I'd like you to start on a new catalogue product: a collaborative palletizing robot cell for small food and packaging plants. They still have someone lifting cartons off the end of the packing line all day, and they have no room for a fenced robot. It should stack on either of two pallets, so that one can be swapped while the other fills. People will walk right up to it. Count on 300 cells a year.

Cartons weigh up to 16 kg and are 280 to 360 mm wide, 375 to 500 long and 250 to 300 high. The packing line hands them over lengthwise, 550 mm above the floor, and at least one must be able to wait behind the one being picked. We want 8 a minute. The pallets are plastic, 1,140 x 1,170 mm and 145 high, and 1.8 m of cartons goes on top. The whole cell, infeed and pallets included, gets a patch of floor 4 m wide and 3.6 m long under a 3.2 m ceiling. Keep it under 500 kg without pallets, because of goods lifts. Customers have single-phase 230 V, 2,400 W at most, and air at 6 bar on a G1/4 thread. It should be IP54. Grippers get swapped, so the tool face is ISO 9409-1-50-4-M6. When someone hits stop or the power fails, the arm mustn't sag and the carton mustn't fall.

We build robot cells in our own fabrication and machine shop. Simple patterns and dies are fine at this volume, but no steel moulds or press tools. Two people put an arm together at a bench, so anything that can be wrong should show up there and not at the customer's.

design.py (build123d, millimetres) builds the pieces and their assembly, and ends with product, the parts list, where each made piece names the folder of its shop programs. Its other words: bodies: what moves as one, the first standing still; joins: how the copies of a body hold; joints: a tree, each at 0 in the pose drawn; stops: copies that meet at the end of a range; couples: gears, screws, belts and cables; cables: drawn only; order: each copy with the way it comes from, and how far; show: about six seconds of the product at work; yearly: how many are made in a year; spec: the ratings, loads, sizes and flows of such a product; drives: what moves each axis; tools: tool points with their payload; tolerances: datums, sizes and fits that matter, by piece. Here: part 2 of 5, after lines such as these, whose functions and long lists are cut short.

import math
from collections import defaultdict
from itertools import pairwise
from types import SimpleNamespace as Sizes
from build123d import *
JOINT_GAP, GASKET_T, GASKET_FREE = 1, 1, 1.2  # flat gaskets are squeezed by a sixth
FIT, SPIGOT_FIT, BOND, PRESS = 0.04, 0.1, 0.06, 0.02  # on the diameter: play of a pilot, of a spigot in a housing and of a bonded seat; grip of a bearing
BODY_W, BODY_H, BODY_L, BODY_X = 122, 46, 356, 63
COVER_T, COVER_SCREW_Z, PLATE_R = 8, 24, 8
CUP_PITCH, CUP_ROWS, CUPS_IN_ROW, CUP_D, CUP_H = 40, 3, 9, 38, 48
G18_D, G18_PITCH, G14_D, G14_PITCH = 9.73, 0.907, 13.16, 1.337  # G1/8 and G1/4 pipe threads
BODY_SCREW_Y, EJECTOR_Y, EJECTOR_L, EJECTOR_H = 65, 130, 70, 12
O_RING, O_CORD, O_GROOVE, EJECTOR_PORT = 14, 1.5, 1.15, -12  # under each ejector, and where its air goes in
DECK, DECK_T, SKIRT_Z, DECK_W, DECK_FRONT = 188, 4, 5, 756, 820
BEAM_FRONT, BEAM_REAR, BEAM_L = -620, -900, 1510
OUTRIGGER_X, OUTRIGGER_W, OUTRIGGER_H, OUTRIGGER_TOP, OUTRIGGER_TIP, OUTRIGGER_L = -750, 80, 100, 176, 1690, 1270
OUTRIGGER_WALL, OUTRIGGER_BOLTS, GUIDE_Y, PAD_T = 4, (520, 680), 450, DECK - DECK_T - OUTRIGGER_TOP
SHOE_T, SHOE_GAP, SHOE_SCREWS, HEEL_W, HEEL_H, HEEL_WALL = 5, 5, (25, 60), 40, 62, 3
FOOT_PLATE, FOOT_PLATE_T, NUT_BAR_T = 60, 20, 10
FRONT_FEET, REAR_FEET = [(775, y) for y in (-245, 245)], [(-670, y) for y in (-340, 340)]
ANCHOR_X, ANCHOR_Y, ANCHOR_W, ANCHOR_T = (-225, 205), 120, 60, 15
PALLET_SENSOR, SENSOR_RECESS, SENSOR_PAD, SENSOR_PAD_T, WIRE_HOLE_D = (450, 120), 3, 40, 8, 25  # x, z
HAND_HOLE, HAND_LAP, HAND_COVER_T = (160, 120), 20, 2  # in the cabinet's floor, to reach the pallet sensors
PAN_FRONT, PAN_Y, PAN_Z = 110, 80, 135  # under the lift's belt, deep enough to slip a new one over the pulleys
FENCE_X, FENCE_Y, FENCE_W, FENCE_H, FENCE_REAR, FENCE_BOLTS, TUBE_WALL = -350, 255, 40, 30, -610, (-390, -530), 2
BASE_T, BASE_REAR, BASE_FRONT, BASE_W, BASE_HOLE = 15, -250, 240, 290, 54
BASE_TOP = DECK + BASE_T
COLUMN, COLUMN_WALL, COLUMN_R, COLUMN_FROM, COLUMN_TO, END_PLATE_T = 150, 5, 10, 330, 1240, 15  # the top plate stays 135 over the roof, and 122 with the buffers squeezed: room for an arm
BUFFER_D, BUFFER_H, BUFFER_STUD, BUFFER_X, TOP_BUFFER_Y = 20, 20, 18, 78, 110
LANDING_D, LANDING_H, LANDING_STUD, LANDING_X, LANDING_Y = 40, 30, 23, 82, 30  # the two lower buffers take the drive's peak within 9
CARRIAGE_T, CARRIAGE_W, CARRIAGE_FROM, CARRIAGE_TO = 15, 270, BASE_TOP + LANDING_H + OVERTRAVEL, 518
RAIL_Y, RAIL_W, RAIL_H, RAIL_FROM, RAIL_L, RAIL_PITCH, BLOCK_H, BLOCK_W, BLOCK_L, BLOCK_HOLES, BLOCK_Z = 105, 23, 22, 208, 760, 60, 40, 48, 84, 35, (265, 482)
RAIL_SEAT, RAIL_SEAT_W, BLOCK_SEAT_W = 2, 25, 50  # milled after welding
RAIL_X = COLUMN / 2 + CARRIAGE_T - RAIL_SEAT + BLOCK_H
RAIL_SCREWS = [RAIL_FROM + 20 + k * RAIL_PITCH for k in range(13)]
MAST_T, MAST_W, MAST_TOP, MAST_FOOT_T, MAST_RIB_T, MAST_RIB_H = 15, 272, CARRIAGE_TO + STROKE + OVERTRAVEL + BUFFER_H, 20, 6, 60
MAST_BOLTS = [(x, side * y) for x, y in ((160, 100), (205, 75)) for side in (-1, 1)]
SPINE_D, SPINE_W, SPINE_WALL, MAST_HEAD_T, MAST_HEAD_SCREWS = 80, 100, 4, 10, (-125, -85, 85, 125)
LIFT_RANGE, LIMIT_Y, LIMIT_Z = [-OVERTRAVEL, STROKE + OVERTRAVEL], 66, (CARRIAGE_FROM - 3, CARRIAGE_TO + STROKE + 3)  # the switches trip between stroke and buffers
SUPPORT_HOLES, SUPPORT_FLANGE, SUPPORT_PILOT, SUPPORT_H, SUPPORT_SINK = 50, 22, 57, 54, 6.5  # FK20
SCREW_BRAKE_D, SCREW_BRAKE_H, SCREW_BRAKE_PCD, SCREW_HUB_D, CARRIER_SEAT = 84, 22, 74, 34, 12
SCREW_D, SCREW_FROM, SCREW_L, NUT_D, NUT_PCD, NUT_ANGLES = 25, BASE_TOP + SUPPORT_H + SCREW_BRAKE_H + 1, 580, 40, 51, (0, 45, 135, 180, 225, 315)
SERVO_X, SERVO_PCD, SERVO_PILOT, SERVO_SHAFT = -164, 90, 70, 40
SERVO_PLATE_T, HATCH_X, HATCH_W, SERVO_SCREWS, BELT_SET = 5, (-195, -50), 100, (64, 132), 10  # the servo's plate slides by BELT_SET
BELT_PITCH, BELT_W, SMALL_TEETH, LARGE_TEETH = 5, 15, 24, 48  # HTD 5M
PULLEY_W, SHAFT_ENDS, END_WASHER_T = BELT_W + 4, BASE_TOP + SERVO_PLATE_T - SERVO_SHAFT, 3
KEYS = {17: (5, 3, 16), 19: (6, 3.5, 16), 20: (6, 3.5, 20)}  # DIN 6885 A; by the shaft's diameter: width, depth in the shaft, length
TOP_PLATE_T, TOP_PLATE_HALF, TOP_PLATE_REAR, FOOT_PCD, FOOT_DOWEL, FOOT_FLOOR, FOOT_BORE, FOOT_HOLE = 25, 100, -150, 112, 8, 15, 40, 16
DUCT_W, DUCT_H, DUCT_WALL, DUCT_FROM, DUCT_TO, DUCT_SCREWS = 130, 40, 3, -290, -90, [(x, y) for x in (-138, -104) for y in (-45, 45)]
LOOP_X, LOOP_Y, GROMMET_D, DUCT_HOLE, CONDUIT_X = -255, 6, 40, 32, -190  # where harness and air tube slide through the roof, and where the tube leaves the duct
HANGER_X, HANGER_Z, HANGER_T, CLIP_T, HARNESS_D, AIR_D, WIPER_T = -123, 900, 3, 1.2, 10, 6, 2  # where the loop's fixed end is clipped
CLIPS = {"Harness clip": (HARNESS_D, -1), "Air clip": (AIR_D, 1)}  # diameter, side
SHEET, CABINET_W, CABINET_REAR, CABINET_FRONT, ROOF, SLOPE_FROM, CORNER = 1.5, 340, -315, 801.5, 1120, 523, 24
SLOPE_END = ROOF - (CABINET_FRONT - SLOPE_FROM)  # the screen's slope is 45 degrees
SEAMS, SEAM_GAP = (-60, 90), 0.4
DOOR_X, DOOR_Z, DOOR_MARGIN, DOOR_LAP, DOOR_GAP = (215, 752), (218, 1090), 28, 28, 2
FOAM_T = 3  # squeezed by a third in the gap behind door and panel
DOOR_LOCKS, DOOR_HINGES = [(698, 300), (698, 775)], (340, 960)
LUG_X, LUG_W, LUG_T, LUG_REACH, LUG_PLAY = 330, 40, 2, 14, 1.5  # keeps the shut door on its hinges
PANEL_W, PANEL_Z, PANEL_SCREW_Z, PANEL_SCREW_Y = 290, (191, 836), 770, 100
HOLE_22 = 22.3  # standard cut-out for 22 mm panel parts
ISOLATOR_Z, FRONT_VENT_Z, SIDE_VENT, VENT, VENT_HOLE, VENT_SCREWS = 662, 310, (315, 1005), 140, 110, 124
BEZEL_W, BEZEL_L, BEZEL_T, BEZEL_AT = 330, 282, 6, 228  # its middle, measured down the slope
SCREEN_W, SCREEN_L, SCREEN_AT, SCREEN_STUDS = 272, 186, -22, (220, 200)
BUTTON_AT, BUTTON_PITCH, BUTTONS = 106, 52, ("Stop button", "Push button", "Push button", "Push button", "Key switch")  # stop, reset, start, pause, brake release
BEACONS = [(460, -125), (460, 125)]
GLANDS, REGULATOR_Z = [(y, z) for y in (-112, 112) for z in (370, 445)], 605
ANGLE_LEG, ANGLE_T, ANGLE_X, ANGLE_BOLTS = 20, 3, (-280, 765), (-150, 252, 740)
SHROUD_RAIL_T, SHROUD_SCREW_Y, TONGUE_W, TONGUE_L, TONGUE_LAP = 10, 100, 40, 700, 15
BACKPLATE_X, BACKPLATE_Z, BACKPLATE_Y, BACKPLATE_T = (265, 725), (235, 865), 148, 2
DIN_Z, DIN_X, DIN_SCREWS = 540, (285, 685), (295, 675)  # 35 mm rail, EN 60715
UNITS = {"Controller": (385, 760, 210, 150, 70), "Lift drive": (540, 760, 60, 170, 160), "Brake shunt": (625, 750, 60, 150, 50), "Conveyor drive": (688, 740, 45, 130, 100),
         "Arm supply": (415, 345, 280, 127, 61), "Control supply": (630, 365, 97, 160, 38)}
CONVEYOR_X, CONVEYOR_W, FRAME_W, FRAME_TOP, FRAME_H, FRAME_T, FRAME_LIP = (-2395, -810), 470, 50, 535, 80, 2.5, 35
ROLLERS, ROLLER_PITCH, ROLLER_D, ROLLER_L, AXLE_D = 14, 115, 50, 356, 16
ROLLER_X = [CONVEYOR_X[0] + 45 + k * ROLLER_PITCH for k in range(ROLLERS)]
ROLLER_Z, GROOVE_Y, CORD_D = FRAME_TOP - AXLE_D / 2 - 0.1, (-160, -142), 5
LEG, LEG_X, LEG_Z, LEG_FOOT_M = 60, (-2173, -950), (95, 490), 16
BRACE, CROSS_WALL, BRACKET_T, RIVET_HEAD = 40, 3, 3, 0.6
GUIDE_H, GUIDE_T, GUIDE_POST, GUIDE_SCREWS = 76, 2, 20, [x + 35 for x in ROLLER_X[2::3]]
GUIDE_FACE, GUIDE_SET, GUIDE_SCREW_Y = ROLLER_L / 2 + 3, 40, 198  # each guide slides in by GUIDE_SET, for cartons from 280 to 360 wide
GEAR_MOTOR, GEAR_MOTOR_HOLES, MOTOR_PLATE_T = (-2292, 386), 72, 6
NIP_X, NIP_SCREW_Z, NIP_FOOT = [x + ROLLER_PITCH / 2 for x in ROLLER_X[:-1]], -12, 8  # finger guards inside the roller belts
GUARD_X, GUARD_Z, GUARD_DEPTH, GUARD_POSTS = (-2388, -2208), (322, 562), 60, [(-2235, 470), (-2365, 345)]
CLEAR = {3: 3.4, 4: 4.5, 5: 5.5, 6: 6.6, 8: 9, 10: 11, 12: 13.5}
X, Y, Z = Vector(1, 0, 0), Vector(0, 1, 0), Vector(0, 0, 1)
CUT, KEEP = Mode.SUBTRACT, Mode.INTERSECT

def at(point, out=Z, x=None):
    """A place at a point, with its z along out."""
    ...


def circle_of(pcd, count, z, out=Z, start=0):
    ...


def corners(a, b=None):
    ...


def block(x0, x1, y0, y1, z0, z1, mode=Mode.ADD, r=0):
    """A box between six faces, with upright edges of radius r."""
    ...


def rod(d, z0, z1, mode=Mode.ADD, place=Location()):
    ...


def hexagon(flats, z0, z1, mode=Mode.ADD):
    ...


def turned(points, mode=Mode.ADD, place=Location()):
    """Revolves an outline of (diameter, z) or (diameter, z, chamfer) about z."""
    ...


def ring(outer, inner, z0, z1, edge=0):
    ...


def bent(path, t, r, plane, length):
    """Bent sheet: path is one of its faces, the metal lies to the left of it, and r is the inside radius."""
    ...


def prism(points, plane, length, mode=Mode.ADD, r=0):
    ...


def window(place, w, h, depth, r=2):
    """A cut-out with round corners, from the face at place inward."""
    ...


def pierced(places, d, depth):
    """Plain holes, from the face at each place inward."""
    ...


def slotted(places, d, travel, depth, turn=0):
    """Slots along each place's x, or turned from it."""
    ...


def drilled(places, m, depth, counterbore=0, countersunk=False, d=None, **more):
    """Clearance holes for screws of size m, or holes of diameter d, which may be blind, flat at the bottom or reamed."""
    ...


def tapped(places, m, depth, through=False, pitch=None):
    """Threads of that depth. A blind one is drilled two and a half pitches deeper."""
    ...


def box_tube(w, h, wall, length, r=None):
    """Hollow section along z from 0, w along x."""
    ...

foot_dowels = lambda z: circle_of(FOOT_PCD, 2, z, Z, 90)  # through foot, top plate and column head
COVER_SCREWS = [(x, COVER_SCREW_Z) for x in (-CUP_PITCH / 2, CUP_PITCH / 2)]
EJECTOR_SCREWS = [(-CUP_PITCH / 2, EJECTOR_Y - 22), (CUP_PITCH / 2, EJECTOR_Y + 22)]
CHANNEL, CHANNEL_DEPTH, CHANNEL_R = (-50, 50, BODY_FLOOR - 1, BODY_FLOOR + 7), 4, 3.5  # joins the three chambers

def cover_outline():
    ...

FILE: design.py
def make_end_cover():
    with BuildPart() as cover:
        extrude(cover_outline(), COVER_T)
        chamfer(cover.edges().group_by(Axis.Z)[-1], 1)
        block(*CHANNEL, 0, CHANNEL_DEPTH, CUT, CHANNEL_R)
        drilled([Pos(x, y, COVER_T) for x, y in COVER_SCREWS], 5, COVER_T, counterbore=5)
    return cover.part


def make_end_gasket():
    with BuildPart() as gasket:
        block(-BODY_W / 2, BODY_W / 2, 0, BODY_H, 0, GASKET_FREE, r=3)
        block(*CHANNEL, 0, GASKET_FREE, CUT, CHANNEL_R)
        pierced([Pos(x, y, GASKET_FREE) for x, y in COVER_SCREWS], CLEAR[5], GASKET_FREE)
    return gasket.part


def make_cup():
    """Bellows cup of two and a half folds on its nipple."""
    folds = [(16, -9), (CUP_D - 2, -16), (CUP_D - 2, -19), (22, -24), (CUP_D - 2, -29), (CUP_D - 2, -32), (22, -38), (CUP_D, -CUP_H + 1), (CUP_D, -CUP_H)]
    with BuildPart() as cup:
        turned([(4, 7), (G18_D, 7), (G18_D, 0), (16, 0), *folds, (CUP_D - 3, -CUP_H), (17, -38), (17, -14), (4, -9)])
    return cup.part


def make_o_ring():
    with BuildPart() as seal:
        Torus((O_RING + O_CORD) / 2, O_CORD / 2)
    return seal.part


def make_ejector():
    with BuildPart() as ejector:
        block(-26, 26, -EJECTOR_L / 2, EJECTOR_L / 2, 0, EJECTOR_H, r=4)
        pierced([Pos(x, y - EJECTOR_Y, EJECTOR_H) for x, y in EJECTOR_SCREWS], CLEAR[4], EJECTOR_H)
        pierced([Pos(x, y - EJECTOR_Y, EJECTOR_H) for x, y in EJECTOR_SCREWS], 7.5, 4)
        pierced([at((0, 0, 0), -Z)], 10, 8)  # vacuum
        turned([(O_RING - 0.2, 0), (O_RING + 4, 0), (O_RING + 4, O_GROOVE), (O_RING - 0.2, O_GROOVE)], CUT)
        pierced([at((0, EJECTOR_L / 2, EJECTOR_H / 2), Y)], 5, EJECTOR_L / 2 - EJECTOR_PORT)  # nozzles and exhaust
        pierced([Pos(0, EJECTOR_PORT, EJECTOR_H)], AIR_D + 0.2, EJECTOR_H / 2 + 1)  # three self-closing push-in ports for air: one on top, one on each flank
        pierced([at((-26, EJECTOR_PORT, EJECTOR_H / 2), -X)], AIR_D + 0.2, 52)
    return ejector.part


# ================================================================ plinth
ALONG_X = lambda x: Plane((x, 0, 0), x_dir=Y, z_dir=X)  # sketch in y and z
ALONG_Y = lambda y: Plane((0, y, 0), x_dir=X, z_dir=-Y)  # sketch in x and z; it grows toward -y
ANGLE_Y = CABINET_W / 2 - SHEET - ANGLE_LEG / 2 - 1.5
WIRE_HOLE = (PALLET_SENSOR[0], 0)
HAND_SCREWS = [(side * (HAND_HOLE[0] + HAND_LAP) / 2, 0) for side in (-1, 1)]
on_skirt = lambda side, inward=0: at((PALLET_SENSOR[0], side * (DECK_W / 2 - inward), PALLET_SENSOR[1]), Y * side, X)
DECK_BOLTS = [(x, side * y) for xs, y in ((ANGLE_BOLTS, ANGLE_Y), (FENCE_BOLTS, FENCE_Y)) for x in xs for side in (-1, 1)]


def make_deck():
    half = DECK_W / 2
    with BuildPart() as deck:
        bent([(half, SKIRT_Z), (half, DECK), (-half, DECK), (-half, SKIRT_Z)], DECK_T, DECK_T, ALONG_X(BEAM_FRONT), DECK_FRONT - BEAM_FRONT)
        window(Pos(-46, 0, DECK), 292, 144, DECK_T, 15)  # the lift's belt
        pierced([Pos(x, side * ANCHOR_Y, DECK) for x in ANCHOR_X for side in (-1, 1)], CLEAR[12], DECK_T)
        pierced([Pos(x, y, DECK) for x, y in FRONT_FEET], 44, DECK_T)
        window(Pos(*WIRE_HOLE, DECK), *HAND_HOLE, DECK_T, 20)
        tapped([Pos(*WIRE_HOLE, DECK) * Pos(x, y, 0) for x, y in HAND_SCREWS], 5, DECK_T, through=True)
        drilled([Pos(x, y, DECK) for x, y in DECK_BOLTS], 0, DECK_T, d=8.7)  # for clinch nuts M6
        pierced([on_skirt(side) for side in (-1, 1)], 14, DECK_T)
    return deck.part


def make_sensor_pad():
    """Behind the skirt, it holds a pallet sensor back from the face that the pallet is pushed against"""
    with BuildPart() as pad:
        block(-SENSOR_PAD / 2, SENSOR_PAD / 2, -SENSOR_PAD / 2, SENSOR_PAD / 2, -SENSOR_PAD_T, 0, r=4)
        tapped([Location()], 12, SENSOR_PAD_T, through=True, pitch=1)
    return pad.part


def make_belt_pan():
    """Welded all round to the deck and the rear anchor bar, with its corners welded shut, it closes the floor under the lift's belt"""
    x0, x1, top, bend = ANCHOR_X[0] + ANCHOR_W / 2, PAN_FRONT, DECK - DECK_T, 2 * SHEET + 0.5
    with BuildPart() as pan:
        bent([(x0, top), (x0, PAN_Z), (x1, PAN_Z), (x1, top)], SHEET, SHEET, ALONG_Y(PAN_Y - bend), 2 * (PAN_Y - bend))
        bent([(-PAN_Y, top), (-PAN_Y, PAN_Z), (PAN_Y, PAN_Z), (PAN_Y, top)], SHEET, SHEET, ALONG_X(x0 + bend), x1 - x0 - 2 * bend)
    return pan.part


def make_hand_cover():
    x, y = (size / 2 + HAND_LAP for size in HAND_HOLE)
    with BuildPart() as cover:
        block(-x, x, -y, y, 0, HAND_COVER_T, r=10)
        pierced([Pos(0, 0, HAND_COVER_T)], WIRE_HOLE_D, HAND_COVER_T)
        pierced([Pos(x, y, HAND_COVER_T) for x, y in HAND_SCREWS], CLEAR[5], HAND_COVER_T)
    return cover.part


def bulkhead(width):
    """Fills the inside of a folded beam."""
    with BuildSketch(ALONG_X(0)) as outline:
        with Locations((0, SKIRT_Z)):
            Rectangle(width - 2 * DECK_T, DECK - DECK_T - SKIRT_Z, align=(Align.CENTER, Align.MIN))
        fillet(outline.vertices().group_by(Axis.Y)[-1], DECK_T + 0.5)
    extrude(outline.sketch, DECK_T)


def make_deck_rib():
    with BuildPart() as rib:
        bulkhead(DECK_W)
    return rib.part


def make_crossbeam():
    with BuildPart() as beam:
        bent([(BEAM_FRONT, SKIRT_Z), (BEAM_FRONT, DECK), (BEAM_REAR, DECK), (BEAM_REAR, SKIRT_Z)], DECK_T, DECK_T, ALONG_Y(BEAM_L / 2), BEAM_L)
        pierced([Pos(OUTRIGGER_X, side * y, DECK) for y in OUTRIGGER_BOLTS for side in (-1, 1)], CLEAR[8], DECK_T)
        pierced([Pos(x, y, DECK) for x, y in REAR_FEET], 44, DECK_T)
    return beam.part


BEAM_X = (BEAM_FRONT + BEAM_REAR) / 2


def make_outrigger_guide():
    with BuildPart() as guide:
        bulkhead(BEAM_FRONT - BEAM_REAR)
        window(at((DECK_T, BEAM_X - OUTRIGGER_X, OUTRIGGER_TOP - OUTRIGGER_H / 2), X, Y), OUTRIGGER_W + 1, OUTRIGGER_H + 1, DECK_T, 4)
    return guide.part


def make_outrigger_pad():
    half = (OUTRIGGER_BOLTS[1] - OUTRIGGER_BOLTS[0]) / 2
    with BuildPart() as pad:
        block(-30, 30, -half - 25, half + 25, 0, PAD_T, r=5)
        pierced([Pos(0, y, PAD_T) for y in (-half, half)], CLEAR[8], PAD_T)
    return pad.part


def make_outrigger():
    """Along z from its tip inward, with its top toward +y."""
    with BuildPart() as tube:
        box_tube(OUTRIGGER_W, OUTRIGGER_H, OUTRIGGER_WALL, OUTRIGGER_L)
        drilled([at((0, OUTRIGGER_H / 2, z), Y) for z in (*SHOE_SCREWS, *(OUTRIGGER_TIP - y for y in OUTRIGGER_BOLTS))], 8, OUTRIGGER_WALL)
    return tube.part


def make_nut_bar(screws):
    """Tacked inside an outrigger, under a pair of its holes"""
    half = (screws[1] - screws[0]) / 2
    with BuildPart() as bar:
        block(-15, 15, -half - 25, half + 25, -NUT_BAR_T, 0, r=3)
        tapped([Pos(0, y, 0) for y in (-half, half)], 8, NUT_BAR_T, through=True)
    return bar.part


def make_outrigger_shoe():
    """y runs outward from the outrigger's tip."""
    top, face = OUTRIGGER_TOP + SHOE_T, SHOE_GAP + SHOE_T
    with BuildPart() as shoe:
        bent([(face + 50, SHOE_T), (face, SHOE_T), (face, top), (-80, top)], SHOE_T, SHOE_T, ALONG_X(-OUTRIGGER_W / 2), OUTRIGGER_W)
        pierced([Pos(0, -y, top) for y in SHOE_SCREWS], CLEAR[8], SHOE_T)
        pierced([Pos(0, face + 32, SHOE_T)], CLEAR[10], SHOE_T)  # floor anchor
    return shoe.part


def make_tube(w, h, wall, length):
    with BuildPart() as tube:
        box_tube(w, h, wall, length)
    return tube.part


def make_outrigger_heel():
    return make_tube(OUTRIGGER_W, HEEL_W, HEEL_WALL, HEEL_H)


def make_anchor_bar():
    half = DECK_W / 2 - 3 * DECK_T
    with BuildPart() as bar:
        block(-ANCHOR_W / 2, ANCHOR_W / 2, -half, half, -ANCHOR_T, 0)
        tapped([Pos(0, side * ANCHOR_Y, 0) for side in (-1, 1)], 12, ANCHOR_T, through=True)
    return bar.part


def make_foot_plate(m):
    with BuildPart() as plate:
        block(-FOOT_PLATE / 2, FOOT_PLATE / 2, -FOOT_PLATE / 2, FOOT_PLATE / 2, -FOOT_PLATE_T, 0, r=4)
        tapped([Location()], m, FOOT_PLATE_T, through=True)
    return plate.part


def make_levelling_foot(m, d, pad, height):
    with BuildPart() as foot:
        turned([(0, 0), (d, 0, 2), (d, pad, 3), (m, pad), (m, height, 1), (0, height)])
        hexagon(m / 2, height - 6, height, CUT)
    return foot.part


def make_fence_tube(length, bolts):
    """A tube of the frame that locates the conveyor: along z, with its top toward +y."""
    with BuildPart() as tube:
        box_tube(FENCE_W, FENCE_H, TUBE_WALL, length)
        drilled([at((0, FENCE_H / 2, z), Y) for z in bolts], 0, TUBE_WALL, d=12)
        drilled([at((0, -FENCE_H / 2, z), -Y) for z in bolts], 6, TUBE_WALL)
    return tube.part


def make_fence_side():
    return make_fence_tube(FENCE_X - FENCE_REAR - FENCE_W, [FENCE_X - x for x in FENCE_BOLTS])


def make_fence_rail():
    return make_tube(FENCE_W, FENCE_H, TUBE_WALL, 2 * FENCE_Y + FENCE_W)


def make_tie_bar():
    return make_fence_tube(FENCE_REAR - LEG_X[1] + BRACE / 2, [FENCE_REAR - LEG_X[1]])


# ================================================================ lift
MAST_X = RAIL_X - RAIL_SEAT
SPINE_X = MAST_X + MAST_T + SPINE_D / 2
BOTTOM_BUFFERS, TOP_BUFFERS = ([(x, side * y) for side in (-1, 1)] for x, y in ((LANDING_X, LANDING_Y), (BUFFER_X, TOP_BUFFER_Y)))
SERVO_SLOTS = [(SERVO_X + x, y) for x, y in corners(*SERVO_SCREWS)]
ANCHORS = [(x, side * ANCHOR_Y) for x in ANCHOR_X for side in (-1, 1)]


def make_lift_base():
    with BuildPart() as base:
        block(BASE_REAR, BASE_FRONT, -BASE_W / 2, BASE_W / 2, 0, BASE_T, r=10)
        pierced([Pos(0, 0, BASE_T)], BASE_HOLE, BASE_T)  # room for a socket on the screw's lock nut
        window(Pos(sum(HATCH_X) / 2, 0, BASE_T), HATCH_X[1] - HATCH_X[0], HATCH_W, BASE_T, 15)  # the belt is seen, felt and changed through it
        pierced([Pos(x, y, BASE_T) for x, y in ANCHORS], CLEAR[12], BASE_T)
        under = [at((x, y, 0), -Z) for x, y in corners(SUPPORT_HOLES)]
        drilled(under, 6, BASE_T, d=7)  # the support floats by 0.5, and centres itself on the nut before it is tightened
        drilled(under, 0, SUPPORT_SINK, d=12, flat=True)
        for places, m in ((SERVO_SLOTS, 6), (BOTTOM_BUFFERS, 8), (MAST_BOLTS, 10)):
            tapped([Pos(x, y, BASE_T) for x, y in places], m, BASE_T, through=True)
    return base.part

def make_servo_plate():
    """It bridges the rear half of the base's hatch, and slides on its slots to tension the belt."""
    with BuildPart() as plate:
        block(SERVO_X - 47, SERVO_X + 47, -80, 80, 0, SERVO_PLATE_T, r=PLATE_R)
        pierced([Pos(SERVO_X, 0, SERVO_PLATE_T)], SERVO_PILOT + 0.6, SERVO_PLATE_T)
        slotted([Pos(x, y, SERVO_PLATE_T) for x, y in SERVO_SLOTS], CLEAR[6], BELT_SET, SERVO_PLATE_T)
        tapped([Pos(SERVO_X, 0, 0) * p for p in circle_of(SERVO_PCD, 4, SERVO_PLATE_T, Z, 45)], 5, SERVO_PLATE_T, through=True)
    return plate.part


MAST_HOLES = [(x, y) for x in (80, 290, 490, 700) for y in (-70, 70)]  # screwed down by these for milling, on spacers beside the spine


def seats(width, part):
    """The middles of two seats. On side -1 the part lies against the inner shoulder, which sets it straight; the other side follows it."""
    return -RAIL_Y - (width - part) / 2, RAIL_Y


def make_mast():
    """Lies flat: x runs up the mast, and z is its face with the two rail seats."""
    length = MAST_TOP - BASE_TOP
    with BuildPart() as mast:
        block(0, length, -MAST_W / 2, MAST_W / 2, -MAST_T, 0)
        for x in (190, 390, 590):
            window(Pos(x, 0, 0), 160, 70, MAST_T, 25)
        drilled([Pos(x, y, 0) for x, y in MAST_HOLES], 6, MAST_T)
        for y in seats(RAIL_SEAT_W, RAIL_W):
            block(0, length, y - RAIL_SEAT_W / 2, y + RAIL_SEAT_W / 2, -RAIL_SEAT, 0, CUT)
        tapped([Pos(z - BASE_TOP, side * RAIL_Y, 0) for side in (-1, 1) for z in RAIL_SCREWS], 6, MAST_T, through=True)
        tapped([at((length, y, -MAST_T / 2), X) for y in MAST_HEAD_SCREWS], 8, 12.5)
        tapped([Pos(z - BASE_TOP, LIMIT_Y, 0) for z in LIMIT_Z], 12, MAST_T, through=True, pitch=1)
    return mast.part


def make_mast_spine():
    """Behind the mast, it takes the torque of the arm's base."""
    return make_tube(SPINE_D, SPINE_W, SPINE_WALL, MAST_TOP - BASE_TOP - MAST_FOOT_T)


def make_mast_foot():
    """It lies wholly behind the mast, so the cutter runs out free at both ends of the rail seats. It is bolted to the base."""
    with BuildPart() as foot:
        block(MAST_X + MAST_T, SPINE_X + SPINE_D / 2, -MAST_W / 2, MAST_W / 2, 0, MAST_FOOT_T)
        for places, m in ((MAST_BOLTS, 10), (ANCHORS[2:], 12)):
            drilled([Pos(x, y, MAST_FOOT_T) for x, y in places], m, MAST_FOOT_T)
    return foot.part


def make_mast_rib():
    """Along the base's edge, it carries the arm's moment from the mast's foot to the rear anchors."""
    rear, front = BASE_REAR + 15, BASE_FRONT - 15
    with BuildPart() as rib:
        prism([(rear, 0), (front, 0), (front, 25), (MAST_X + MAST_T, MAST_RIB_H), (0, MAST_RIB_H), (rear, 25)], ALONG_Y(MAST_RIB_T / 2), MAST_RIB_T)
    return rib.part


def make_mast_head():
    """Its two ears reach past the column, and hold the upper buffers."""
    side = [(COLUMN / 2 + 5, COLUMN / 2 + 12), (BUFFER_X - 14, COLUMN / 2 + 12), (BUFFER_X - 14, MAST_W / 2), (MAST_X + MAST_T + 5, MAST_W / 2), (SPINE_X + SPINE_D / 2, SPINE_W / 2)]
    with BuildPart() as head:
        prism(side + [(x, -y) for x, y in reversed(side)], Plane.XY, MAST_HEAD_T, r=5)
        pierced([Pos(MAST_X + MAST_T / 2, y, MAST_HEAD_T) for y in MAST_HEAD_SCREWS], CLEAR[8], MAST_HEAD_T)
        tapped([at((x, y, 0), -Z) for x, y in TOP_BUFFERS], 6, MAST_HEAD_T, through=True)
    return head.part


def make_column():
    return make_tube(COLUMN, COLUMN, COLUMN_WALL, COLUMN_TO - COLUMN_FROM)


def end_plate():
    block(-COLUMN / 2, COLUMN / 2, -COLUMN / 2, COLUMN / 2, 0, END_PLATE_T, r=COLUMN_R)


NUT_SCREWS = [Rot(0, 0, a) * at((NUT_PCD / 2, 0, 0), -Z) for a in NUT_ANGLES]


def make_nut_plate():
    with BuildPart() as plate:
        end_plate()
        pierced([Pos(0, 0, END_PLATE_T)], NUT_D + 0.6, END_PLATE_T)
        tapped(NUT_SCREWS, 6, END_PLATE_T, through=True)
    return plate.part


def make_column_head():
    with BuildPart() as plate:
        end_plate()
        tapped(circle_of(FOOT_PCD, 8, END_PLATE_T, Z, 22.5), 10, END_PLATE_T, through=True)
        drilled(foot_dowels(END_PLATE_T), 0, END_PLATE_T, d=FOOT_DOWEL + 0.03, reamed=True)
    return plate.part


BLOCK_SCREWS = [(side * RAIL_Y + y, middle + z) for side in (-1, 1) for middle in BLOCK_Z for y, z in corners(BLOCK_HOLES)]
CARRIAGE_HOLES = [(y, z) for y in (-45, 45) for z in (255, 295)]  # below the column, which lies in a cradle: screwed down by these for milling


def make_carriage_plate():
    with BuildPart() as plate:
        prism([(-CARRIAGE_W / 2, CARRIAGE_FROM), (CARRIAGE_W / 2, CARRIAGE_FROM), (CARRIAGE_W / 2, CARRIAGE_TO), (-CARRIAGE_W / 2, CARRIAGE_TO)], ALONG_X(0), CARRIAGE_T, r=8)
        drilled([at((CARRIAGE_T, y, z), X) for y, z in BLOCK_SCREWS + CARRIAGE_HOLES], 6, CARRIAGE_T)
        for y in seats(BLOCK_SEAT_W, BLOCK_W):
            block(CARRIAGE_T - RAIL_SEAT, CARRIAGE_T, y - BLOCK_SEAT_W / 2, y + BLOCK_SEAT_W / 2, CARRIAGE_FROM, CARRIAGE_TO, CUT)
    return plate.part


def make_top_plate():
    with BuildPart() as plate:
        block(TOP_PLATE_REAR, TOP_PLATE_HALF, -TOP_PLATE_HALF, TOP_PLATE_HALF, 0, TOP_PLATE_T, r=PLATE_R)
        drilled(circle_of(FOOT_PCD, 8, TOP_PLATE_T, Z, 22.5), 10, TOP_PLATE_T)
        drilled(foot_dowels(TOP_PLATE_T), 0, TOP_PLATE_T, d=FOOT_DOWEL, reamed=True)
        drilled([at((x, y, 0), -Z) for x, y in DUCT_SCREWS], 5, TOP_PLATE_T, counterbore=10)
    return plate.part


def make_cable_duct():
    """Along z from its closed end, with its top toward +y."""
    with BuildPart() as duct:
        box_tube(DUCT_W, DUCT_H, DUCT_WALL, DUCT_TO - DUCT_FROM)
        drilled([at((y, -DUCT_H / 2, x - DUCT_FROM), -Y) for x, y in DUCT_SCREWS], 5, DUCT_WALL)
        drilled([at((0, -DUCT_H / 2, LOOP_X - DUCT_FROM), -Y)], 0, DUCT_WALL, d=DUCT_HOLE)
        drilled([at((DUCT_W / 2, 0, CONDUIT_X - DUCT_FROM), X)], 0, DUCT_WALL, d=20.5)
    return duct.part


def make_flat(w, h, t, r):
    """A plain blank."""
    with BuildPart() as plate:
        block(-w / 2, w / 2, -h / 2, h / 2, 0, t, r=r)
    return plate.part


def make_duct_end():
    return make_flat(DUCT_W, DUCT_H, DUCT_WALL, 2 * DUCT_WALL)


def make_rail():
    """Profile rail 25, along x from its end."""
    with BuildPart() as rail:
        block(0, RAIL_L, -RAIL_W / 2, RAIL_W / 2, 0, RAIL_H)
        for side in (-1, 1):
            block(0, RAIL_L, side * RAIL_W / 2 - 3, side * RAIL_W / 2 + 3, 8, 14, CUT)
        screws = [Pos(z - RAIL_FROM, 0, RAIL_H) for z in RAIL_SCREWS]
        pierced(screws, 7, RAIL_H)
        pierced(screws, 11, 9)
    return rail.part


def make_rail_block():
    with BuildPart() as carriage:
        block(-BLOCK_L / 2, BLOCK_L / 2, -BLOCK_W / 2, BLOCK_W / 2, 5.5, BLOCK_H)
        block(-BLOCK_L / 2, BLOCK_L / 2, -RAIL_W / 2 - 0.05, RAIL_W / 2 + 0.05, 14 - 0.05, RAIL_H + 0.05, CUT)
        block(-BLOCK_L / 2, BLOCK_L / 2, -RAIL_W / 2 + 2.9, RAIL_W / 2 - 2.9, 0, 14, CUT)
        block(-BLOCK_L / 2, BLOCK_L / 2, -RAIL_W / 2 - 0.05, RAIL_W / 2 + 0.05, 0, 8.05, CUT)
        tapped([Pos(x, y, BLOCK_H) for x, y in corners(BLOCK_HOLES)], 6, 8, through=True)
    return carriage.part


def key_seat(d, z):
    """The floor of the keyway in a shaft along z."""
    return at((KEYS[d][1] - d / 2, 0, z), -X, Z)


def key(d, place=Location(), mode=Mode.ADD):
    width, _, length = KEYS[d]
    with BuildSketch(Plane(place)) as outline:
        SlotOverall(length, width)
    extrude(outline.sketch, width, mode=mode)


def make_key(d):
    with BuildPart() as part:
        key(d)
    return part.part


def hub_keyway(d, z0, z1):
    width, depth, _ = KEYS[d]
    block(depth - width - d / 2 - 0.3, 0, -(width + FIT) / 2, (width + FIT) / 2, z0, z1, CUT)


def pulley_seat(d, end):
    """A shaft's end: a flat for the pulley's set screw, and on the lift a keyway and a thread for the end washer."""
    block(d / 2 - 0.5, d, -d, d, end, end + PULLEY_W, CUT)
    if d in KEYS:
        key(d, key_seat(d, end + PULLEY_W / 2), CUT)
        tapped([at((0, 0, end), -Z)], 6, 16)


BRAKE_KEY_Z = -(SCREW_BRAKE_H + 1) / 2


def make_ball_screw():
    end, step = SHAFT_ENDS - SCREW_FROM, BASE_TOP - 14 - SCREW_FROM
    with BuildPart() as screw:
        turned([(0, end), (17, end, 0.5), (17, step), (20, step, 0.5), (20, 0), (SCREW_D, 0), (SCREW_D, SCREW_L, 1), (0, SCREW_L)])
        key(20, key_seat(20, BRAKE_KEY_Z), CUT)
        pulley_seat(17, end)
    return screw.part


def make_brake_carrier():
    """It sits on the support's pilot, takes its four screws, and carries the brake."""
    with BuildPart() as carrier:
        seat, relief, step = SUPPORT_PILOT + FIT, SUPPORT_PILOT + 1, SUPPORT_FLANGE + CARRIER_SEAT
        turned([(seat, SUPPORT_FLANGE, 0.5), (SCREW_BRAKE_D, SUPPORT_FLANGE, 0.5), (SCREW_BRAKE_D, SUPPORT_H, 0.5), (relief, SUPPORT_H, 0.5), (relief, step + 1), (seat, step)])
        tapped([at((x, y, SUPPORT_FLANGE), -Z) for x, y in corners(SUPPORT_HOLES)], 6, 16)
        tapped(circle_of(SCREW_BRAKE_PCD, 4, SUPPORT_H), 4, 9.5)
    return carrier.part


def make_screw_brake():
    with BuildPart() as brake:
        ring(SCREW_BRAKE_D, SCREW_HUB_D + 0.6, 0, SCREW_BRAKE_H, 0.5)
        pierced(circle_of(SCREW_BRAKE_PCD, 4, SCREW_BRAKE_H), CLEAR[4], SCREW_BRAKE_H)
    return brake.part


def make_screw_brake_hub():
    """The support's lock nut clamps it against the screw's shoulder."""
    with BuildPart() as hub:
        ring(SCREW_HUB_D, 20, 0, SCREW_BRAKE_H + 1, 0.3)
        hub_keyway(20, 0, SCREW_BRAKE_H + 1)
    return hub.part


def make_ball_nut():
    with BuildPart() as nut:
        turned([(SCREW_D + 0.1, -12), (62, -12), (62, 0), (NUT_D, 0), (NUT_D, 73, 1), (SCREW_D + 0.1, 73)])
        pierced([p * Pos(0, 0, 12) for p in NUT_SCREWS], CLEAR[6], 12)
    return nut.part


def make_screw_support():
    with BuildPart() as support:
        block(-34, 34, -34, 34, 0, SUPPORT_FLANGE, r=6)
        rod(SUPPORT_PILOT, SUPPORT_FLANGE, 52)
        rod(30.4, 0, 52, CUT)
        pierced([Pos(x, y, SUPPORT_FLANGE) for x, y in corners(SUPPORT_HOLES)], CLEAR[6], SUPPORT_FLANGE)
    return support.part


def make_support_rings():
    """Inner rings, spacers and lock nut of the support."""
    with BuildPart() as rings:
        turned([(20, -12), (35, -12), (35, -0.2), (30, -0.2), (30, 52.2), (34, 52.2), (34, SUPPORT_H), (20, SUPPORT_H)])
    return rings.part


def make_servo():
    with BuildPart() as servo:
        block(-40, 40, -40, 40, 0, 8, r=5)
        prism([(40, -16), (40, 16), (16, 40), (-16, 40), (-40, 16), (-40, -16), (-16, -40), (16, -40)], Plane.XY.offset(8), 150)
        rod(SERVO_PILOT, -3, 0)
        block(-14, 14, 40, 54, 110, 150, r=3)  # plugs
        rod(19.2, -3, 30, CUT)
        pierced(circle_of(SERVO_PCD, 4, 8, Z, 45), 6, 8)
    return servo.part


def make_motor_shaft(d, out):
    with BuildPart() as shaft:
        rod(d, -out, 29.9)
        pulley_seat(d, -out)
    return shaft.part


def root_d(teeth):
    return round(teeth * BELT_PITCH / math.pi - 1.1, 1)


def make_pulley(teeth, bore):
    d, half = root_d(teeth), PULLEY_W / 2 - 1
    with BuildPart() as pulley:
        turned([(bore, -half - 1), (d + 6, -half - 1), (d + 6, -half), (d, -half), (d, half), (d + 6, half), (d + 6, half + 1), (bore, half + 1)])
        tapped([at((d / 2, 0, 0), X)], 5, (d - bore) / 2 + 0.5, through=True)
        if bore in KEYS:
            hub_keyway(bore, -PULLEY_W / 2, PULLEY_W / 2)
    return pulley.part


def belt_loop(a, b, span):
    """The outline round two wheels of radii a and b."""
    c = (a - b) / span
    s = math.sqrt(1 - c * c)
    with BuildSketch() as outline:
        with BuildLine():
            ThreePointArc((a * c, a * s), (-a, 0), (a * c, -a * s))
            Line((a * c, -a * s), (span + b * c, -b * s))
            ThreePointArc((span + b * c, -b * s), (span + b, 0), (span + b * c, b * s))
            Line((span + b * c, b * s), (a * c, a * s))
        make_face()
    return outline.sketch


def make_belt(d0, d1, span, width, t):
    with BuildPart() as belt:
        extrude(belt_loop(d0 / 2 + t, d1 / 2 + t, span), width / 2, both=True)
        extrude(belt_loop(d0 / 2, d1 / 2, span), width / 2, both=True, mode=CUT)
    return belt.part


def make_buffer(d, height, m, stud):
    with BuildPart() as buffer:
        turned([(0, -stud), (m, -stud), (m, 0), (d, 0), (d, height, 1.5), (0, height)])
    return buffer.part


def make_sensor():
    """Threaded barrel M12, with its face on z = 0."""
    with BuildPart() as sensor:
        turned([(0, 0), (12, 0, 0.5), (12, -58), (8, -58), (8, -66), (0, -66)])
    return sensor.part


# ================================================================ cabinet
HALF, INNER = CABINET_W / 2, CABINET_W / 2 - SHEET
WALL_TOP = ROOF - SHEET
SLOPE = at((SLOPE_FROM, 0, ROOF), X + Z, Y)  # on the roof's slope: x across, -y down the slope, z outward
BEZEL = SLOPE * Pos(0, -BEZEL_AT, 0)
BUTTON_PLACES = [Pos((k - (len(BUTTONS) - 1) / 2) * BUTTON_PITCH, -BUTTON_AT, 0) for k in range(len(BUTTONS))]
STUD_PLACES = [Pos(x, y - SCREEN_AT, 0) for x, y in corners(*SCREEN_STUDS)]
REGULATOR = at((CABINET_REAR, 0, REGULATOR_Z), -X, -Y)  # its y is up
REGULATOR_SCREWS = [Pos(x, 0, 0) for x in (-45, 45)]
FAN = at((SIDE_VENT[0], HALF, SIDE_VENT[1]), Y, -X)


def vent_cut(place):
    window(place, VENT_HOLE, VENT_HOLE, SHEET, 3)
    pierced([place * Pos(x, y, 0) for x, y in corners(VENT_SCREWS)], CLEAR[4], SHEET)


SHROUD_RAILS = (DECK, WALL_TOP - SHROUD_RAIL_T)
SHROUD_SCREWS = [at((CABINET_REAR, side * SHROUD_SCREW_Y, z + SHROUD_RAIL_T / 2), -X) for z in SHROUD_RAILS for side in (-1, 1)]


def make_rear_shroud():
    """It slides off to the rear, on the slack of its cables, and lays the lift open."""
    end, x = SEAMS[0] - SEAM_GAP / 2, CABINET_REAR
    with BuildPart() as shroud:
        bent([(end, HALF), (x + CORNER, HALF), (x, HALF - CORNER), (x, CORNER - HALF), (x + CORNER, -HALF), (end, -HALF)], SHEET, SHEET, Plane.XY.offset(DECK), WALL_TOP - DECK)
        pierced([at((x, y, z), -X) for y, z in GLANDS], 20.5, SHEET)
        pierced([REGULATOR * p for p in REGULATOR_SCREWS] + SHROUD_SCREWS, CLEAR[5], SHEET)
        pierced([REGULATOR], 12, SHEET)
    return shroud.part


def make_shroud_tongue():
    return make_flat(TONGUE_W, TONGUE_L, SHEET, 3)


def make_shroud_rail():
    """Across the ends of the floor angles, and of the roof angles."""
    rear = CABINET_REAR + SHEET
    side = [(ANGLE_X[0], INNER - 1), (rear + CORNER, INNER - 1), (rear, INNER - CORNER - 1)]
    with BuildPart() as rail:
        prism(side + [(x, -y) for x, y in reversed(side)], Plane.XY, SHROUD_RAIL_T)
        tapped([at((rear, way * SHROUD_SCREW_Y, SHROUD_RAIL_T / 2), -X) for way in (-1, 1)], 5, 10)
    return rail.part


def make_column_wiper():
    """Under the roof, it closes the gap round the column."""
    with BuildPart() as wiper:
        block(-95, 95, -95, 95, -WIPER_T, 0, r=20)
        window(Location(), COLUMN - 0.6, COLUMN - 0.6, WIPER_T, COLUMN_R)
    return wiper.part


on_hanger = lambda side: at((HANGER_X, side * LOOP_Y, HANGER_Z), -X, Y * side)
clip_screw = lambda d: Pos(d / 2 + 8, 0, 0)


def make_cable_hanger():
    back = HANGER_X + HANGER_T
    with BuildPart() as hanger:
        bent([(back, HANGER_Z - 15), (back, WALL_TOP), (back - 40, WALL_TOP)], HANGER_T, HANGER_T, ALONG_Y(30), 60)
        pierced([on_hanger(side) * clip_screw(d) for d, side in CLIPS.values()], CLEAR[4], HANGER_T)
    return hanger.part


def make_p_clip(d):
    loop = at((0, 0, d / 2 + CLIP_T), Y)
    with BuildPart() as clip:
        block(0, d / 2 + 13, -5, 5, 0, 2 * CLIP_T)
        rod(d + 2 * CLIP_T - 0.1, -5, 5, place=loop)
        rod(d, -5, 5, CUT, loop)
        rod(CLEAR[4], 0, 2 * CLIP_T, CUT, clip_screw(d))
    return clip.part


def make_lift_cover():
    return make_flat(SEAMS[1] - SEAMS[0] - SEAM_GAP, WALL_TOP - DECK, SHEET, 0)


def door_outline(inset):
    """The door, as x and z, with its corner cut parallel to the slope."""
    x0, x1, z0, z1 = DOOR_X[0] + inset, DOOR_X[1] - inset, DOOR_Z[0] + inset, DOOR_Z[1] - inset
    slope = SLOPE_FROM + ROOF - (DOOR_MARGIN + inset) * math.sqrt(2)
    return [(x0, z0), (x1, z0), (x1, slope - x1), (slope - z1, z1), (x0, z1)]


def make_side(side):
    """The cabinet's front part: side -1 has the door, side 1 the fan."""
    start, fold, tip = SEAMS[1] + SEAM_GAP / 2, CABINET_FRONT - SHEET - CORNER, CABINET_FRONT - SHEET
    under = SLOPE_FROM + ROOF - SHEET * math.sqrt(2)  # x + z on the slope's underside
    path = [(start, side * HALF), (fold, side * HALF), (tip, side * (HALF - CORNER))]
    with BuildPart() as wall:
        bent(path[::-side], SHEET, SHEET, Plane.XY.offset(DECK), under - fold - 2 - DECK)
        prism([(start, DECK), (fold - 2, DECK), (fold - 2, under - fold + 2), (under - WALL_TOP, WALL_TOP), (start, WALL_TOP)], ALONG_Y(HALF if side > 0 else -INNER), SHEET)
        corner = Plane((fold, side * HALF, 0), x_dir=X - Y * side, z_dir=-Y - X * side)
        run = CORNER * math.sqrt(2)
        prism([(2.9, under - fold - 2), (run + 1, under - tip - 0.7), (run + 1, ROOF), (2.9, ROOF)], corner.offset(-2), 4, CUT)
        if side < 0:
            prism(door_outline(DOOR_LAP), ALONG_Y(-INNER), SHEET, CUT, 8)
        else:
            vent_cut(FAN)
    return wall.part


def make_roof():
    with BuildPart() as roof:
        bent([(CABINET_FRONT, SLOPE_END), (SLOPE_FROM, ROOF), (CABINET_REAR, ROOF)], SHEET, SHEET, ALONG_Y(HALF), CABINET_W)
        run = (CABINET_FRONT - SLOPE_FROM) * math.sqrt(2)
        for side in (-1, 1):
            prism([(CABINET_REAR, side * HALF), (CABINET_REAR + CORNER, side * HALF), (CABINET_REAR, side * (HALF - CORNER))], Plane.XY.offset(WALL_TOP), SHEET, CUT)
            prism([(side * HALF, -run - 1), (side * HALF, CORNER * math.sqrt(2) - run), (side * (HALF - CORNER - 0.7), -run - 1)], Plane(SLOPE).offset(-2), 3, CUT)
        window(Pos(0, 0, ROOF), COLUMN + 6, COLUMN + 6, SHEET, COLUMN_R + 3)
        pierced([Pos(LOOP_X, 0, ROOF)], GROMMET_D, SHEET)
        pierced([Pos(x, y, ROOF) for x, y in BEACONS] + [BEZEL * p for p in BUTTON_PLACES], HOLE_22, SHEET)
        window(BEZEL * Pos(0, -SCREEN_AT, 0), SCREEN_W + 1, SCREEN_L + 1, SHEET)
        drilled([BEZEL * p for p in STUD_PLACES], 0, SHEET, d=4)  # for clinch studs M4
    return roof.part


def panel_outline(inset):
    half = PANEL_W / 2 - inset
    return [(-half, PANEL_Z[0] + inset), (half, PANEL_Z[0] + inset), (half, PANEL_Z[1] - inset), (-half, PANEL_Z[1] - inset)]


def make_front_frame():
    half, top = HALF - CORNER, SLOPE_END - SHEET
    with BuildPart() as frame:
        prism([(-half, DECK), (half, DECK), (half, top - 1), (-half, top - 1)], ALONG_X(CABINET_FRONT - SHEET), SHEET)
        prism([(y, min(z, PANEL_SCREW_Z - 20)) for y, z in panel_outline(DOOR_LAP)], ALONG_X(CABINET_FRONT - SHEET), SHEET, CUT, 8)
        drilled([p * Pos(0, 0, -SHEET - DOOR_GAP) for p in PANEL_SCREWS], 0, SHEET, d=8.7)  # for clinch nuts M6
    return frame.part


PANEL_FACE, DOOR_FACE = CABINET_FRONT + DOOR_GAP + SHEET, -HALF - DOOR_GAP - SHEET
on_panel = lambda y, z: at((PANEL_FACE, y, z), X, Y)
PANEL_SCREWS = [on_panel(side * PANEL_SCREW_Y, PANEL_SCREW_Z) for side in (-1, 1)]


def make_front_panel():
    with BuildPart() as panel:
        prism(panel_outline(0), ALONG_X(PANEL_FACE - SHEET), SHEET, r=3)
        pierced(PANEL_SCREWS, 14.3, SHEET)
        pierced([on_panel(0, ISOLATOR_Z)], HOLE_22, SHEET)
        vent_cut(on_panel(0, FRONT_VENT_Z))
    return panel.part


def make_panel_hook():
    """Spot welded to the front panel; it hooks behind the frame's sill."""
    back, inside, sill = PANEL_FACE - SHEET, CABINET_FRONT - SHEET, PANEL_Z[0] + DOOR_LAP
    with BuildPart() as hook:
        bent([(inside, sill - 9), (inside, sill + 1), (back, sill + 11), (back, sill + 24)], SHEET, SHEET, ALONG_Y(90), 180)
    return hook.part


def make_panel_washer():
    """A cup round the screw's head, with a neck through the panel that seats on the frame."""
    with BuildPart() as washer:
        turned([(CLEAR[6], -SHEET - DOOR_GAP), (14, -SHEET - DOOR_GAP), (14, 0), (26, 0), (24, 4), (13, 4), (13, 1), (CLEAR[6], 1)])
    return washer.part


def make_door():
    with BuildPart() as door:
        prism(door_outline(0), ALONG_Y(DOOR_FACE + SHEET), SHEET, r=3)
        pierced([at((x, DOOR_FACE, z), -Y) for x, z in DOOR_LOCKS], HOLE_22, SHEET)
    return door.part


def make_door_lug():
    """It reaches under the top edge of the opening, so the door lifts off its pins only when it is open"""
    inside, top = DOOR_FACE + SHEET, DOOR_Z[1] - DOOR_LAP - LUG_PLAY
    with BuildPart() as lug:
        bent([(inside + LUG_REACH, top), (inside, top), (inside, top - 25)], LUG_T, LUG_T, ALONG_X(LUG_X), LUG_W)
    return lug.part


def make_gasket(outline, plane):
    with BuildPart() as gasket:
        prism(outline(17), plane, FOAM_T, r=14)
        prism(outline(DOOR_LAP - 1), plane, FOAM_T, CUT, 8)
    return gasket.part


def make_door_gasket():
    return make_gasket(door_outline, ALONG_Y(-HALF))


def make_panel_gasket():
    return make_gasket(panel_outline, ALONG_X(CABINET_FRONT))


def equal_angle(start, length):
    """Along x, with its corner on the axis."""
    prism([(0, 0), (ANGLE_LEG, 0), (ANGLE_LEG, ANGLE_T), (ANGLE_T, ANGLE_T), (ANGLE_T, ANGLE_LEG), (0, ANGLE_LEG)], ALONG_X(start), length)


def make_roof_angle():
    with BuildPart() as angle:
        equal_angle(ANGLE_X[0], -2 * ANGLE_X[0])
    return angle.part


def make_floor_angle(side):
    """The one on side 1 is fitted end for end."""
    with BuildPart() as angle:
        equal_angle(min(-side * x for x in ANGLE_X), ANGLE_X[1] - ANGLE_X[0])
        drilled([at((-side * x, INNER - ANGLE_Y, 0), -Z) for x in ANGLE_BOLTS], 6, ANGLE_T)
    return angle.part


on_backplate = lambda x, z: at((x, BACKPLATE_Y, z), -Y, X)
unit_screws = lambda h: [Pos(0, side * (h / 2 + 7), 0) for side in (-1, 1)]
BACKPLATE_SCREWS = [on_backplate(x, z) * p for x, z, w, h, depth in UNITS.values() for p in unit_screws(h)] + [on_backplate(x, DIN_Z) for x in DIN_SCREWS]


def make_backplate():
    (x0, x1), (z0, z1) = BACKPLATE_X, BACKPLATE_Z
    with BuildPart() as plate:
        bent([(x0, INNER), (x0, BACKPLATE_Y), (x1, BACKPLATE_Y), (x1, INNER)], BACKPLATE_T, BACKPLATE_T, Plane.XY.offset(z0), z1 - z0)
        drilled(BACKPLATE_SCREWS, 0, BACKPLATE_T, d=5.4)  # for clinch nuts M4
    return plate.part


EARTHS = {"Backplate": on_backplate(700, 480), "Door": at((275, DOOR_FACE + SHEET, 560), Y, -Z), "Front panel": at((PANEL_FACE - SHEET, -80, 560), -X, Y),
          "Door side": at((190, -INNER, 560), Y, -Z), "Rear shroud": at((CABINET_REAR + SHEET, -60, 260), X, -Y), "Lift base": Pos(-30, -105, BASE_TOP),
          "Deck": at((640, -70, DECK), Z, Y), "Motor plate": at((GUARD_X[1] - 21, -CONVEYOR_W / 2, GEAR_MOTOR[1] + 30), Y, -Z)}


def make_earth_stud():
    with BuildPart() as stud:
        turned([(0, 0), (16, 0), (16, 1), (4.5, 1), (4.5, 2), (5, 2), (5, 12, 0.5), (0, 12)])
    return stud.part


def make_earth_lug():
    with BuildPart() as lug:
        block(0, 11, -2, 2, 0, 1.5)
        rod(10, 0, 1.5)
        rod(5, 10, 20, place=at((0, 0, 2), X))
        rod(5.3, 0, 1.5, CUT)
    return lug.part


def make_bezel():
    with BuildPart() as bezel:
        block(-BEZEL_W / 2, BEZEL_W / 2, -BEZEL_L / 2, BEZEL_L / 2, 0, BEZEL_T, r=20)
        window(Pos(0, -SCREEN_AT, BEZEL_T), SCREEN_W + 1, SCREEN_L + 1, BEZEL_T)
        pierced([p * Pos(0, 0, BEZEL_T) for p in BUTTON_PLACES], HOLE_22, BEZEL_T)
    return bezel.part


def make_touchscreen():
    with BuildPart() as screen:
        block(-SCREEN_W / 2, SCREEN_W / 2, -SCREEN_L / 2, SCREEN_L / 2, -38, BEZEL_T - 0.5, r=3)
        block(-SCREEN_W / 2 - 4, SCREEN_W / 2 + 4, -SCREEN_L / 2 - 13, SCREEN_L / 2 + 13, -SHEET - 2, -SHEET, r=3)
        pierced([Pos(x, y, -SHEET) for x, y in corners(*SCREEN_STUDS)], CLEAR[4], 2)
    return screen.part

def make_panel_part(head, behind, thread=22):
    """Button, beacon foot or key switch: a head of (diameter, z) in front of the panel and a threaded neck through it."""
    with BuildPart() as part:
        turned([(0, -behind), (thread, -behind, 0.5), (thread, 0), *head, (0, head[-1][1])])
    return part.part


def make_key_switch():
    with BuildPart() as switch:
        add(make_panel_part([(26, 0), (26, 3, 1), (19, 3), (19, 8, 1)], 36))
        block(-1.2, 1.2, -5, 5, 2, 8, CUT)
    return switch.part


def make_gland():
    with BuildPart() as gland:
        turned([(10.5, -10), (20, -10), (20, 0), (24, 0), (24, 18), (16, 26), (16, 36), (10.5, 36)])
        hexagon(25, 0, 5)
        rod(10.5, 0, 5, CUT)
    return gland.part


def make_grommet(hole, bore, wall):
    with BuildPart() as grommet:
        lip = hole + 6
        turned([(bore, 1.5), (lip, 1.5), (lip, 0), (hole, 0), (hole, -wall), (hole + 2, -wall), (hole - 1, -wall - 2.5), (bore, -wall - 2.5)])
    return grommet.part


def make_wire_seal():
    """A grommet that is closed but for the pallet sensors' two wires"""
    with BuildPart() as seal:
        add(make_grommet(WIRE_HOLE_D, 0, HAND_COVER_T))
        pierced([Pos(0, side * 3, 1.5) for side in (-1, 1)], 3, HAND_COVER_T + 4)
    return seal.part


def make_beacon_dome():
    with BuildPart() as dome:
        rod(44, 0, 26)
        fillet(dome.edges().sort_by(Axis.Z)[-1], 20)
    return dome.part


def make_isolator_plate():
    with BuildPart() as plate:
        block(-32, 32, -32, 32, 0, 10, r=4)
        rod(22, -14, 0)
    return plate.part


def make_isolator_knob():
    with BuildPart() as knob:
        rod(48, 0, 10)
        block(-8, 8, -23, 23, 10, 34, r=5)
    return knob.part


def make_isolator_switch():
    with BuildPart() as switch:
        block(-26, 26, -30, 30, -58, 0, r=3)
        tapped([Location()], 22, 15, through=True, pitch=1.5)
    return switch.part


def make_vent(fan):
    """Filter grille; one has a fan behind it."""
    with BuildPart() as vent:
        block(-VENT / 2, VENT / 2, -VENT / 2, VENT / 2, 0, 10, r=3)
        block(-54, 54, -54, 54, -40 if fan else -6, 0, r=3)
        for k in range(11):
            block(-50, 50, 9.6 * (k - 5) - 2.5, 9.6 * (k - 5) + 2.5, -6, 10, CUT)
        for k in range(13):  # the louvres run out over the frame
            block(5 - VENT / 2, VENT / 2 - 5, 9.6 * (k - 6) - 2.5, 9.6 * (k - 6) + 2.5, 9, 10, CUT)
        if fan:
            turned([(36, -40), (100, -40), (100, -5), (36, -5)], CUT)
        tapped([at((x, y, 0), -Z) for x, y in corners(VENT_SCREWS)], 4, 9, through=True)
    return vent.part


# Bowls, knob, gauge and the lubricator's drip dome screw into the regulator's body
AIR_PORTS = {"Regulator bowl": [at((x, -28, 30), -Y) for x in (-25, 34)], "Regulator knob": [at((-25, 28, 30), Y)], "Regulator gauge": [Pos(-25, 0, 58)], "Regulator dome": [at((34, 28, 30), Y)]}
AIR_INLET = at((-58, 0, 30), -X)


def make_regulator_body():
    with BuildPart() as body:
        block(-58, 58, -28, 28, 0, 58, r=5)
        block(6, 10, -28, 28, 12, 58, CUT)
        tapped([p * Rot(180, 0, 0) for p in REGULATOR_SCREWS], 5, 10, through=True)
        tapped([p for ports in AIR_PORTS.values() for p in ports] + [AIR_INLET], G14_D, 10, through=True, pitch=G14_PITCH)
        pierced([at((0, 0, 0), -Z)], 8, 12)  # air out
    return body.part


def make_knob(outline):
    """Bowl, knob or gauge of the air regulator."""
    with BuildPart() as knob:
        turned([(0, -8), (G14_D, -8), (G14_D, 0), *outline, (0, outline[-1][1])])
    return knob.part


def make_air_fitting():
    with BuildPart() as fitting:
        turned([(0, -8), (G14_D, -8), (G14_D, 0), (18, 0), (18, 22), (15, 22), (15, 24), (19, 24), (19, 26), (0, 26)])
        hexagon(19, 0, 7)
        rod(7, -8, 8, CUT)
        rod(10, 8, 26, CUT)
    return fitting.part


def make_unit(w, h, depth):
    """A boxed electrical unit with two ears and a row of terminals."""
    with BuildPart() as unit:
        block(-w / 2, w / 2, -h / 2, h / 2, 0, depth, r=2)
        block(-12, 12, -h / 2 - 14, h / 2 + 14, 0, 2)
        block(6 - w / 2, w / 2 - 6, 6 - h / 2, 20 - h / 2, depth, depth + 8)
        pierced([p * Pos(0, 0, 2) for p in unit_screws(h)], CLEAR[4], 2)
    return unit.part


def make_din_rail():
    with BuildPart() as rail:
        prism([(-13.5, 0), (13.5, 0), (13.5, 6.5), (17.5, 6.5), (17.5, 7.5), (12.5, 7.5), (12.5, 1), (-12.5, 1), (-12.5, 7.5), (-17.5, 7.5), (-17.5, 6.5), (-13.5, 6.5)], ALONG_X(DIN_X[0]), DIN_X[1] - DIN_X[0])
        pierced([Pos(x, 0, 1) for x in DIN_SCREWS], CLEAR[4], 1)
    return rail.part


def make_rail_unit(w, h, depth):
    """Its foot clips over the rail's two edges."""
    with BuildPart() as unit:
        block(-w / 2, w / 2, -h / 2, h / 2, 3, depth - 16)
        block(-w / 2, w / 2, -22, 22, depth - 16, depth)
        block(-w / 2, w / 2, -17.5, 17.5, 6.5, 7.5, CUT)
        block(-w / 2, w / 2, -16.9, 16.9, 3, 6.5, CUT)
    return unit.part


KNUCKLE = (-3, -0.6)  # from the door's edge and inner face


def make_hinge_leaf(fixed):
    """x runs from the door's edge onto the door, y from the door's inner face to the wall."""
    knuckle, (y0, y1) = Pos(*KNUCKLE), (DOOR_GAP / 2 + 0.05, DOOR_GAP) if fixed else (0, DOOR_GAP / 2 - 0.05)
    with BuildPart() as leaf:
        block(0, 15, y0, y1, -25, 25)
        z0, z1 = (-25, 0) if fixed else (0, 25)
        rod(5, z0, z1, place=knuckle)
        block(KNUCKLE[0], 0, y0, y1, z0, z1)
        rod(3 if fixed else 3.1, 0, 14 if fixed else 16, Mode.ADD if fixed else CUT, knuckle)
    return leaf.part


LOCK_L = 2 * SHEET + DOOR_GAP + 7


def make_lock_barrel():
    with BuildPart() as barrel:
        turned([(12.1, -LOCK_L), (22, -LOCK_L), (22, 0), (28, 0), (26, 4), (16.1, 4), (16.1, 0), (12.1, 0)])
    return barrel.part


def make_lock_spindle():
    with BuildPart() as spindle:
        turned([(0, -LOCK_L - 0.1), (12, -LOCK_L - 0.1), (12, 0.05), (16, 0.05), (16, 3.5), (0, 3.5)])
        block(-4, 4, -4, 4, -LOCK_L - 2.9, -LOCK_L)
        block(-1, 1, -6, 6, 1, 3.5, CUT)
        tapped([at((0, 0, -LOCK_L - 2.9), -Z)], 4, 9, through=True)
    return spindle.part


def make_lock_tongue():
    """Cranked, so that its tip lies on the inside of the wall."""
    root, tip = -LOCK_L - 0.1, -2 * SHEET - DOOR_GAP
    with BuildPart() as tongue:
        prism([(-9, root - 3), (19, root - 3), (21, tip - 3), (34, tip - 3), (34, tip), (18, tip), (16, root), (-9, root)], ALONG_Y(8), 16)
        for side in (-1, 1):  # ramps that draw the door onto its gasket
            prism([(side * 3, tip), (side * 8, tip), (side * 8, tip - 1.8)], ALONG_X(16), 18, CUT)
        block(-4.05, 4.05, -4.05, 4.05, root - 2.85, root, CUT)
        rod(CLEAR[4], root - 3, root, CUT)
    return tongue.part


# ================================================================ conveyor
FRAME_OUT, FRAME_IN = CONVEYOR_W / 2, CONVEYOR_W / 2 - FRAME_W
CONVEYOR_L = CONVEYOR_X[1] - CONVEYOR_X[0]


def axle_slot(x, y0, y1, width=AXLE_D + 0.2):
    with BuildSketch(ALONG_Y(max(y0, y1))) as slot:
        with Locations((x, ROLLER_Z + 20)):
            SlotCenterToCenter(40, width, rotation=90)
    extrude(slot.sketch, abs(y1 - y0), mode=CUT)


def make_conveyor_frame(side):
    """The rollers drop into its slots; on side -1 the driven one runs right through."""
    path = [(side * FRAME_OUT, FRAME_TOP - FRAME_H), (side * FRAME_OUT, FRAME_TOP), (side * FRAME_IN, FRAME_TOP), (side * FRAME_IN, FRAME_TOP - FRAME_LIP)]
    with BuildPart() as frame:
        bent(path[::side], FRAME_T, FRAME_T, ALONG_X(CONVEYOR_X[0]), CONVEYOR_L)
        for k, x in enumerate(ROLLER_X):
            if k == 0 and side < 0:
                block(CONVEYOR_X[0], x, -FRAME_OUT, -FRAME_IN, ROLLER_Z, FRAME_TOP, CUT)
            axle_slot(x, side * FRAME_IN, -FRAME_OUT if k == 0 and side < 0 else side * (FRAME_IN + 8))
        pierced([Pos(x, side * GUIDE_SCREW_Y, FRAME_TOP) for x in GUIDE_SCREWS], CLEAR[5], FRAME_T)
        if side < 0:
            pierced([at((x, -FRAME_IN, ROLLER_Z + NIP_SCREW_Z), Y) for x in NIP_X], CLEAR[4], FRAME_T)
    return frame.part
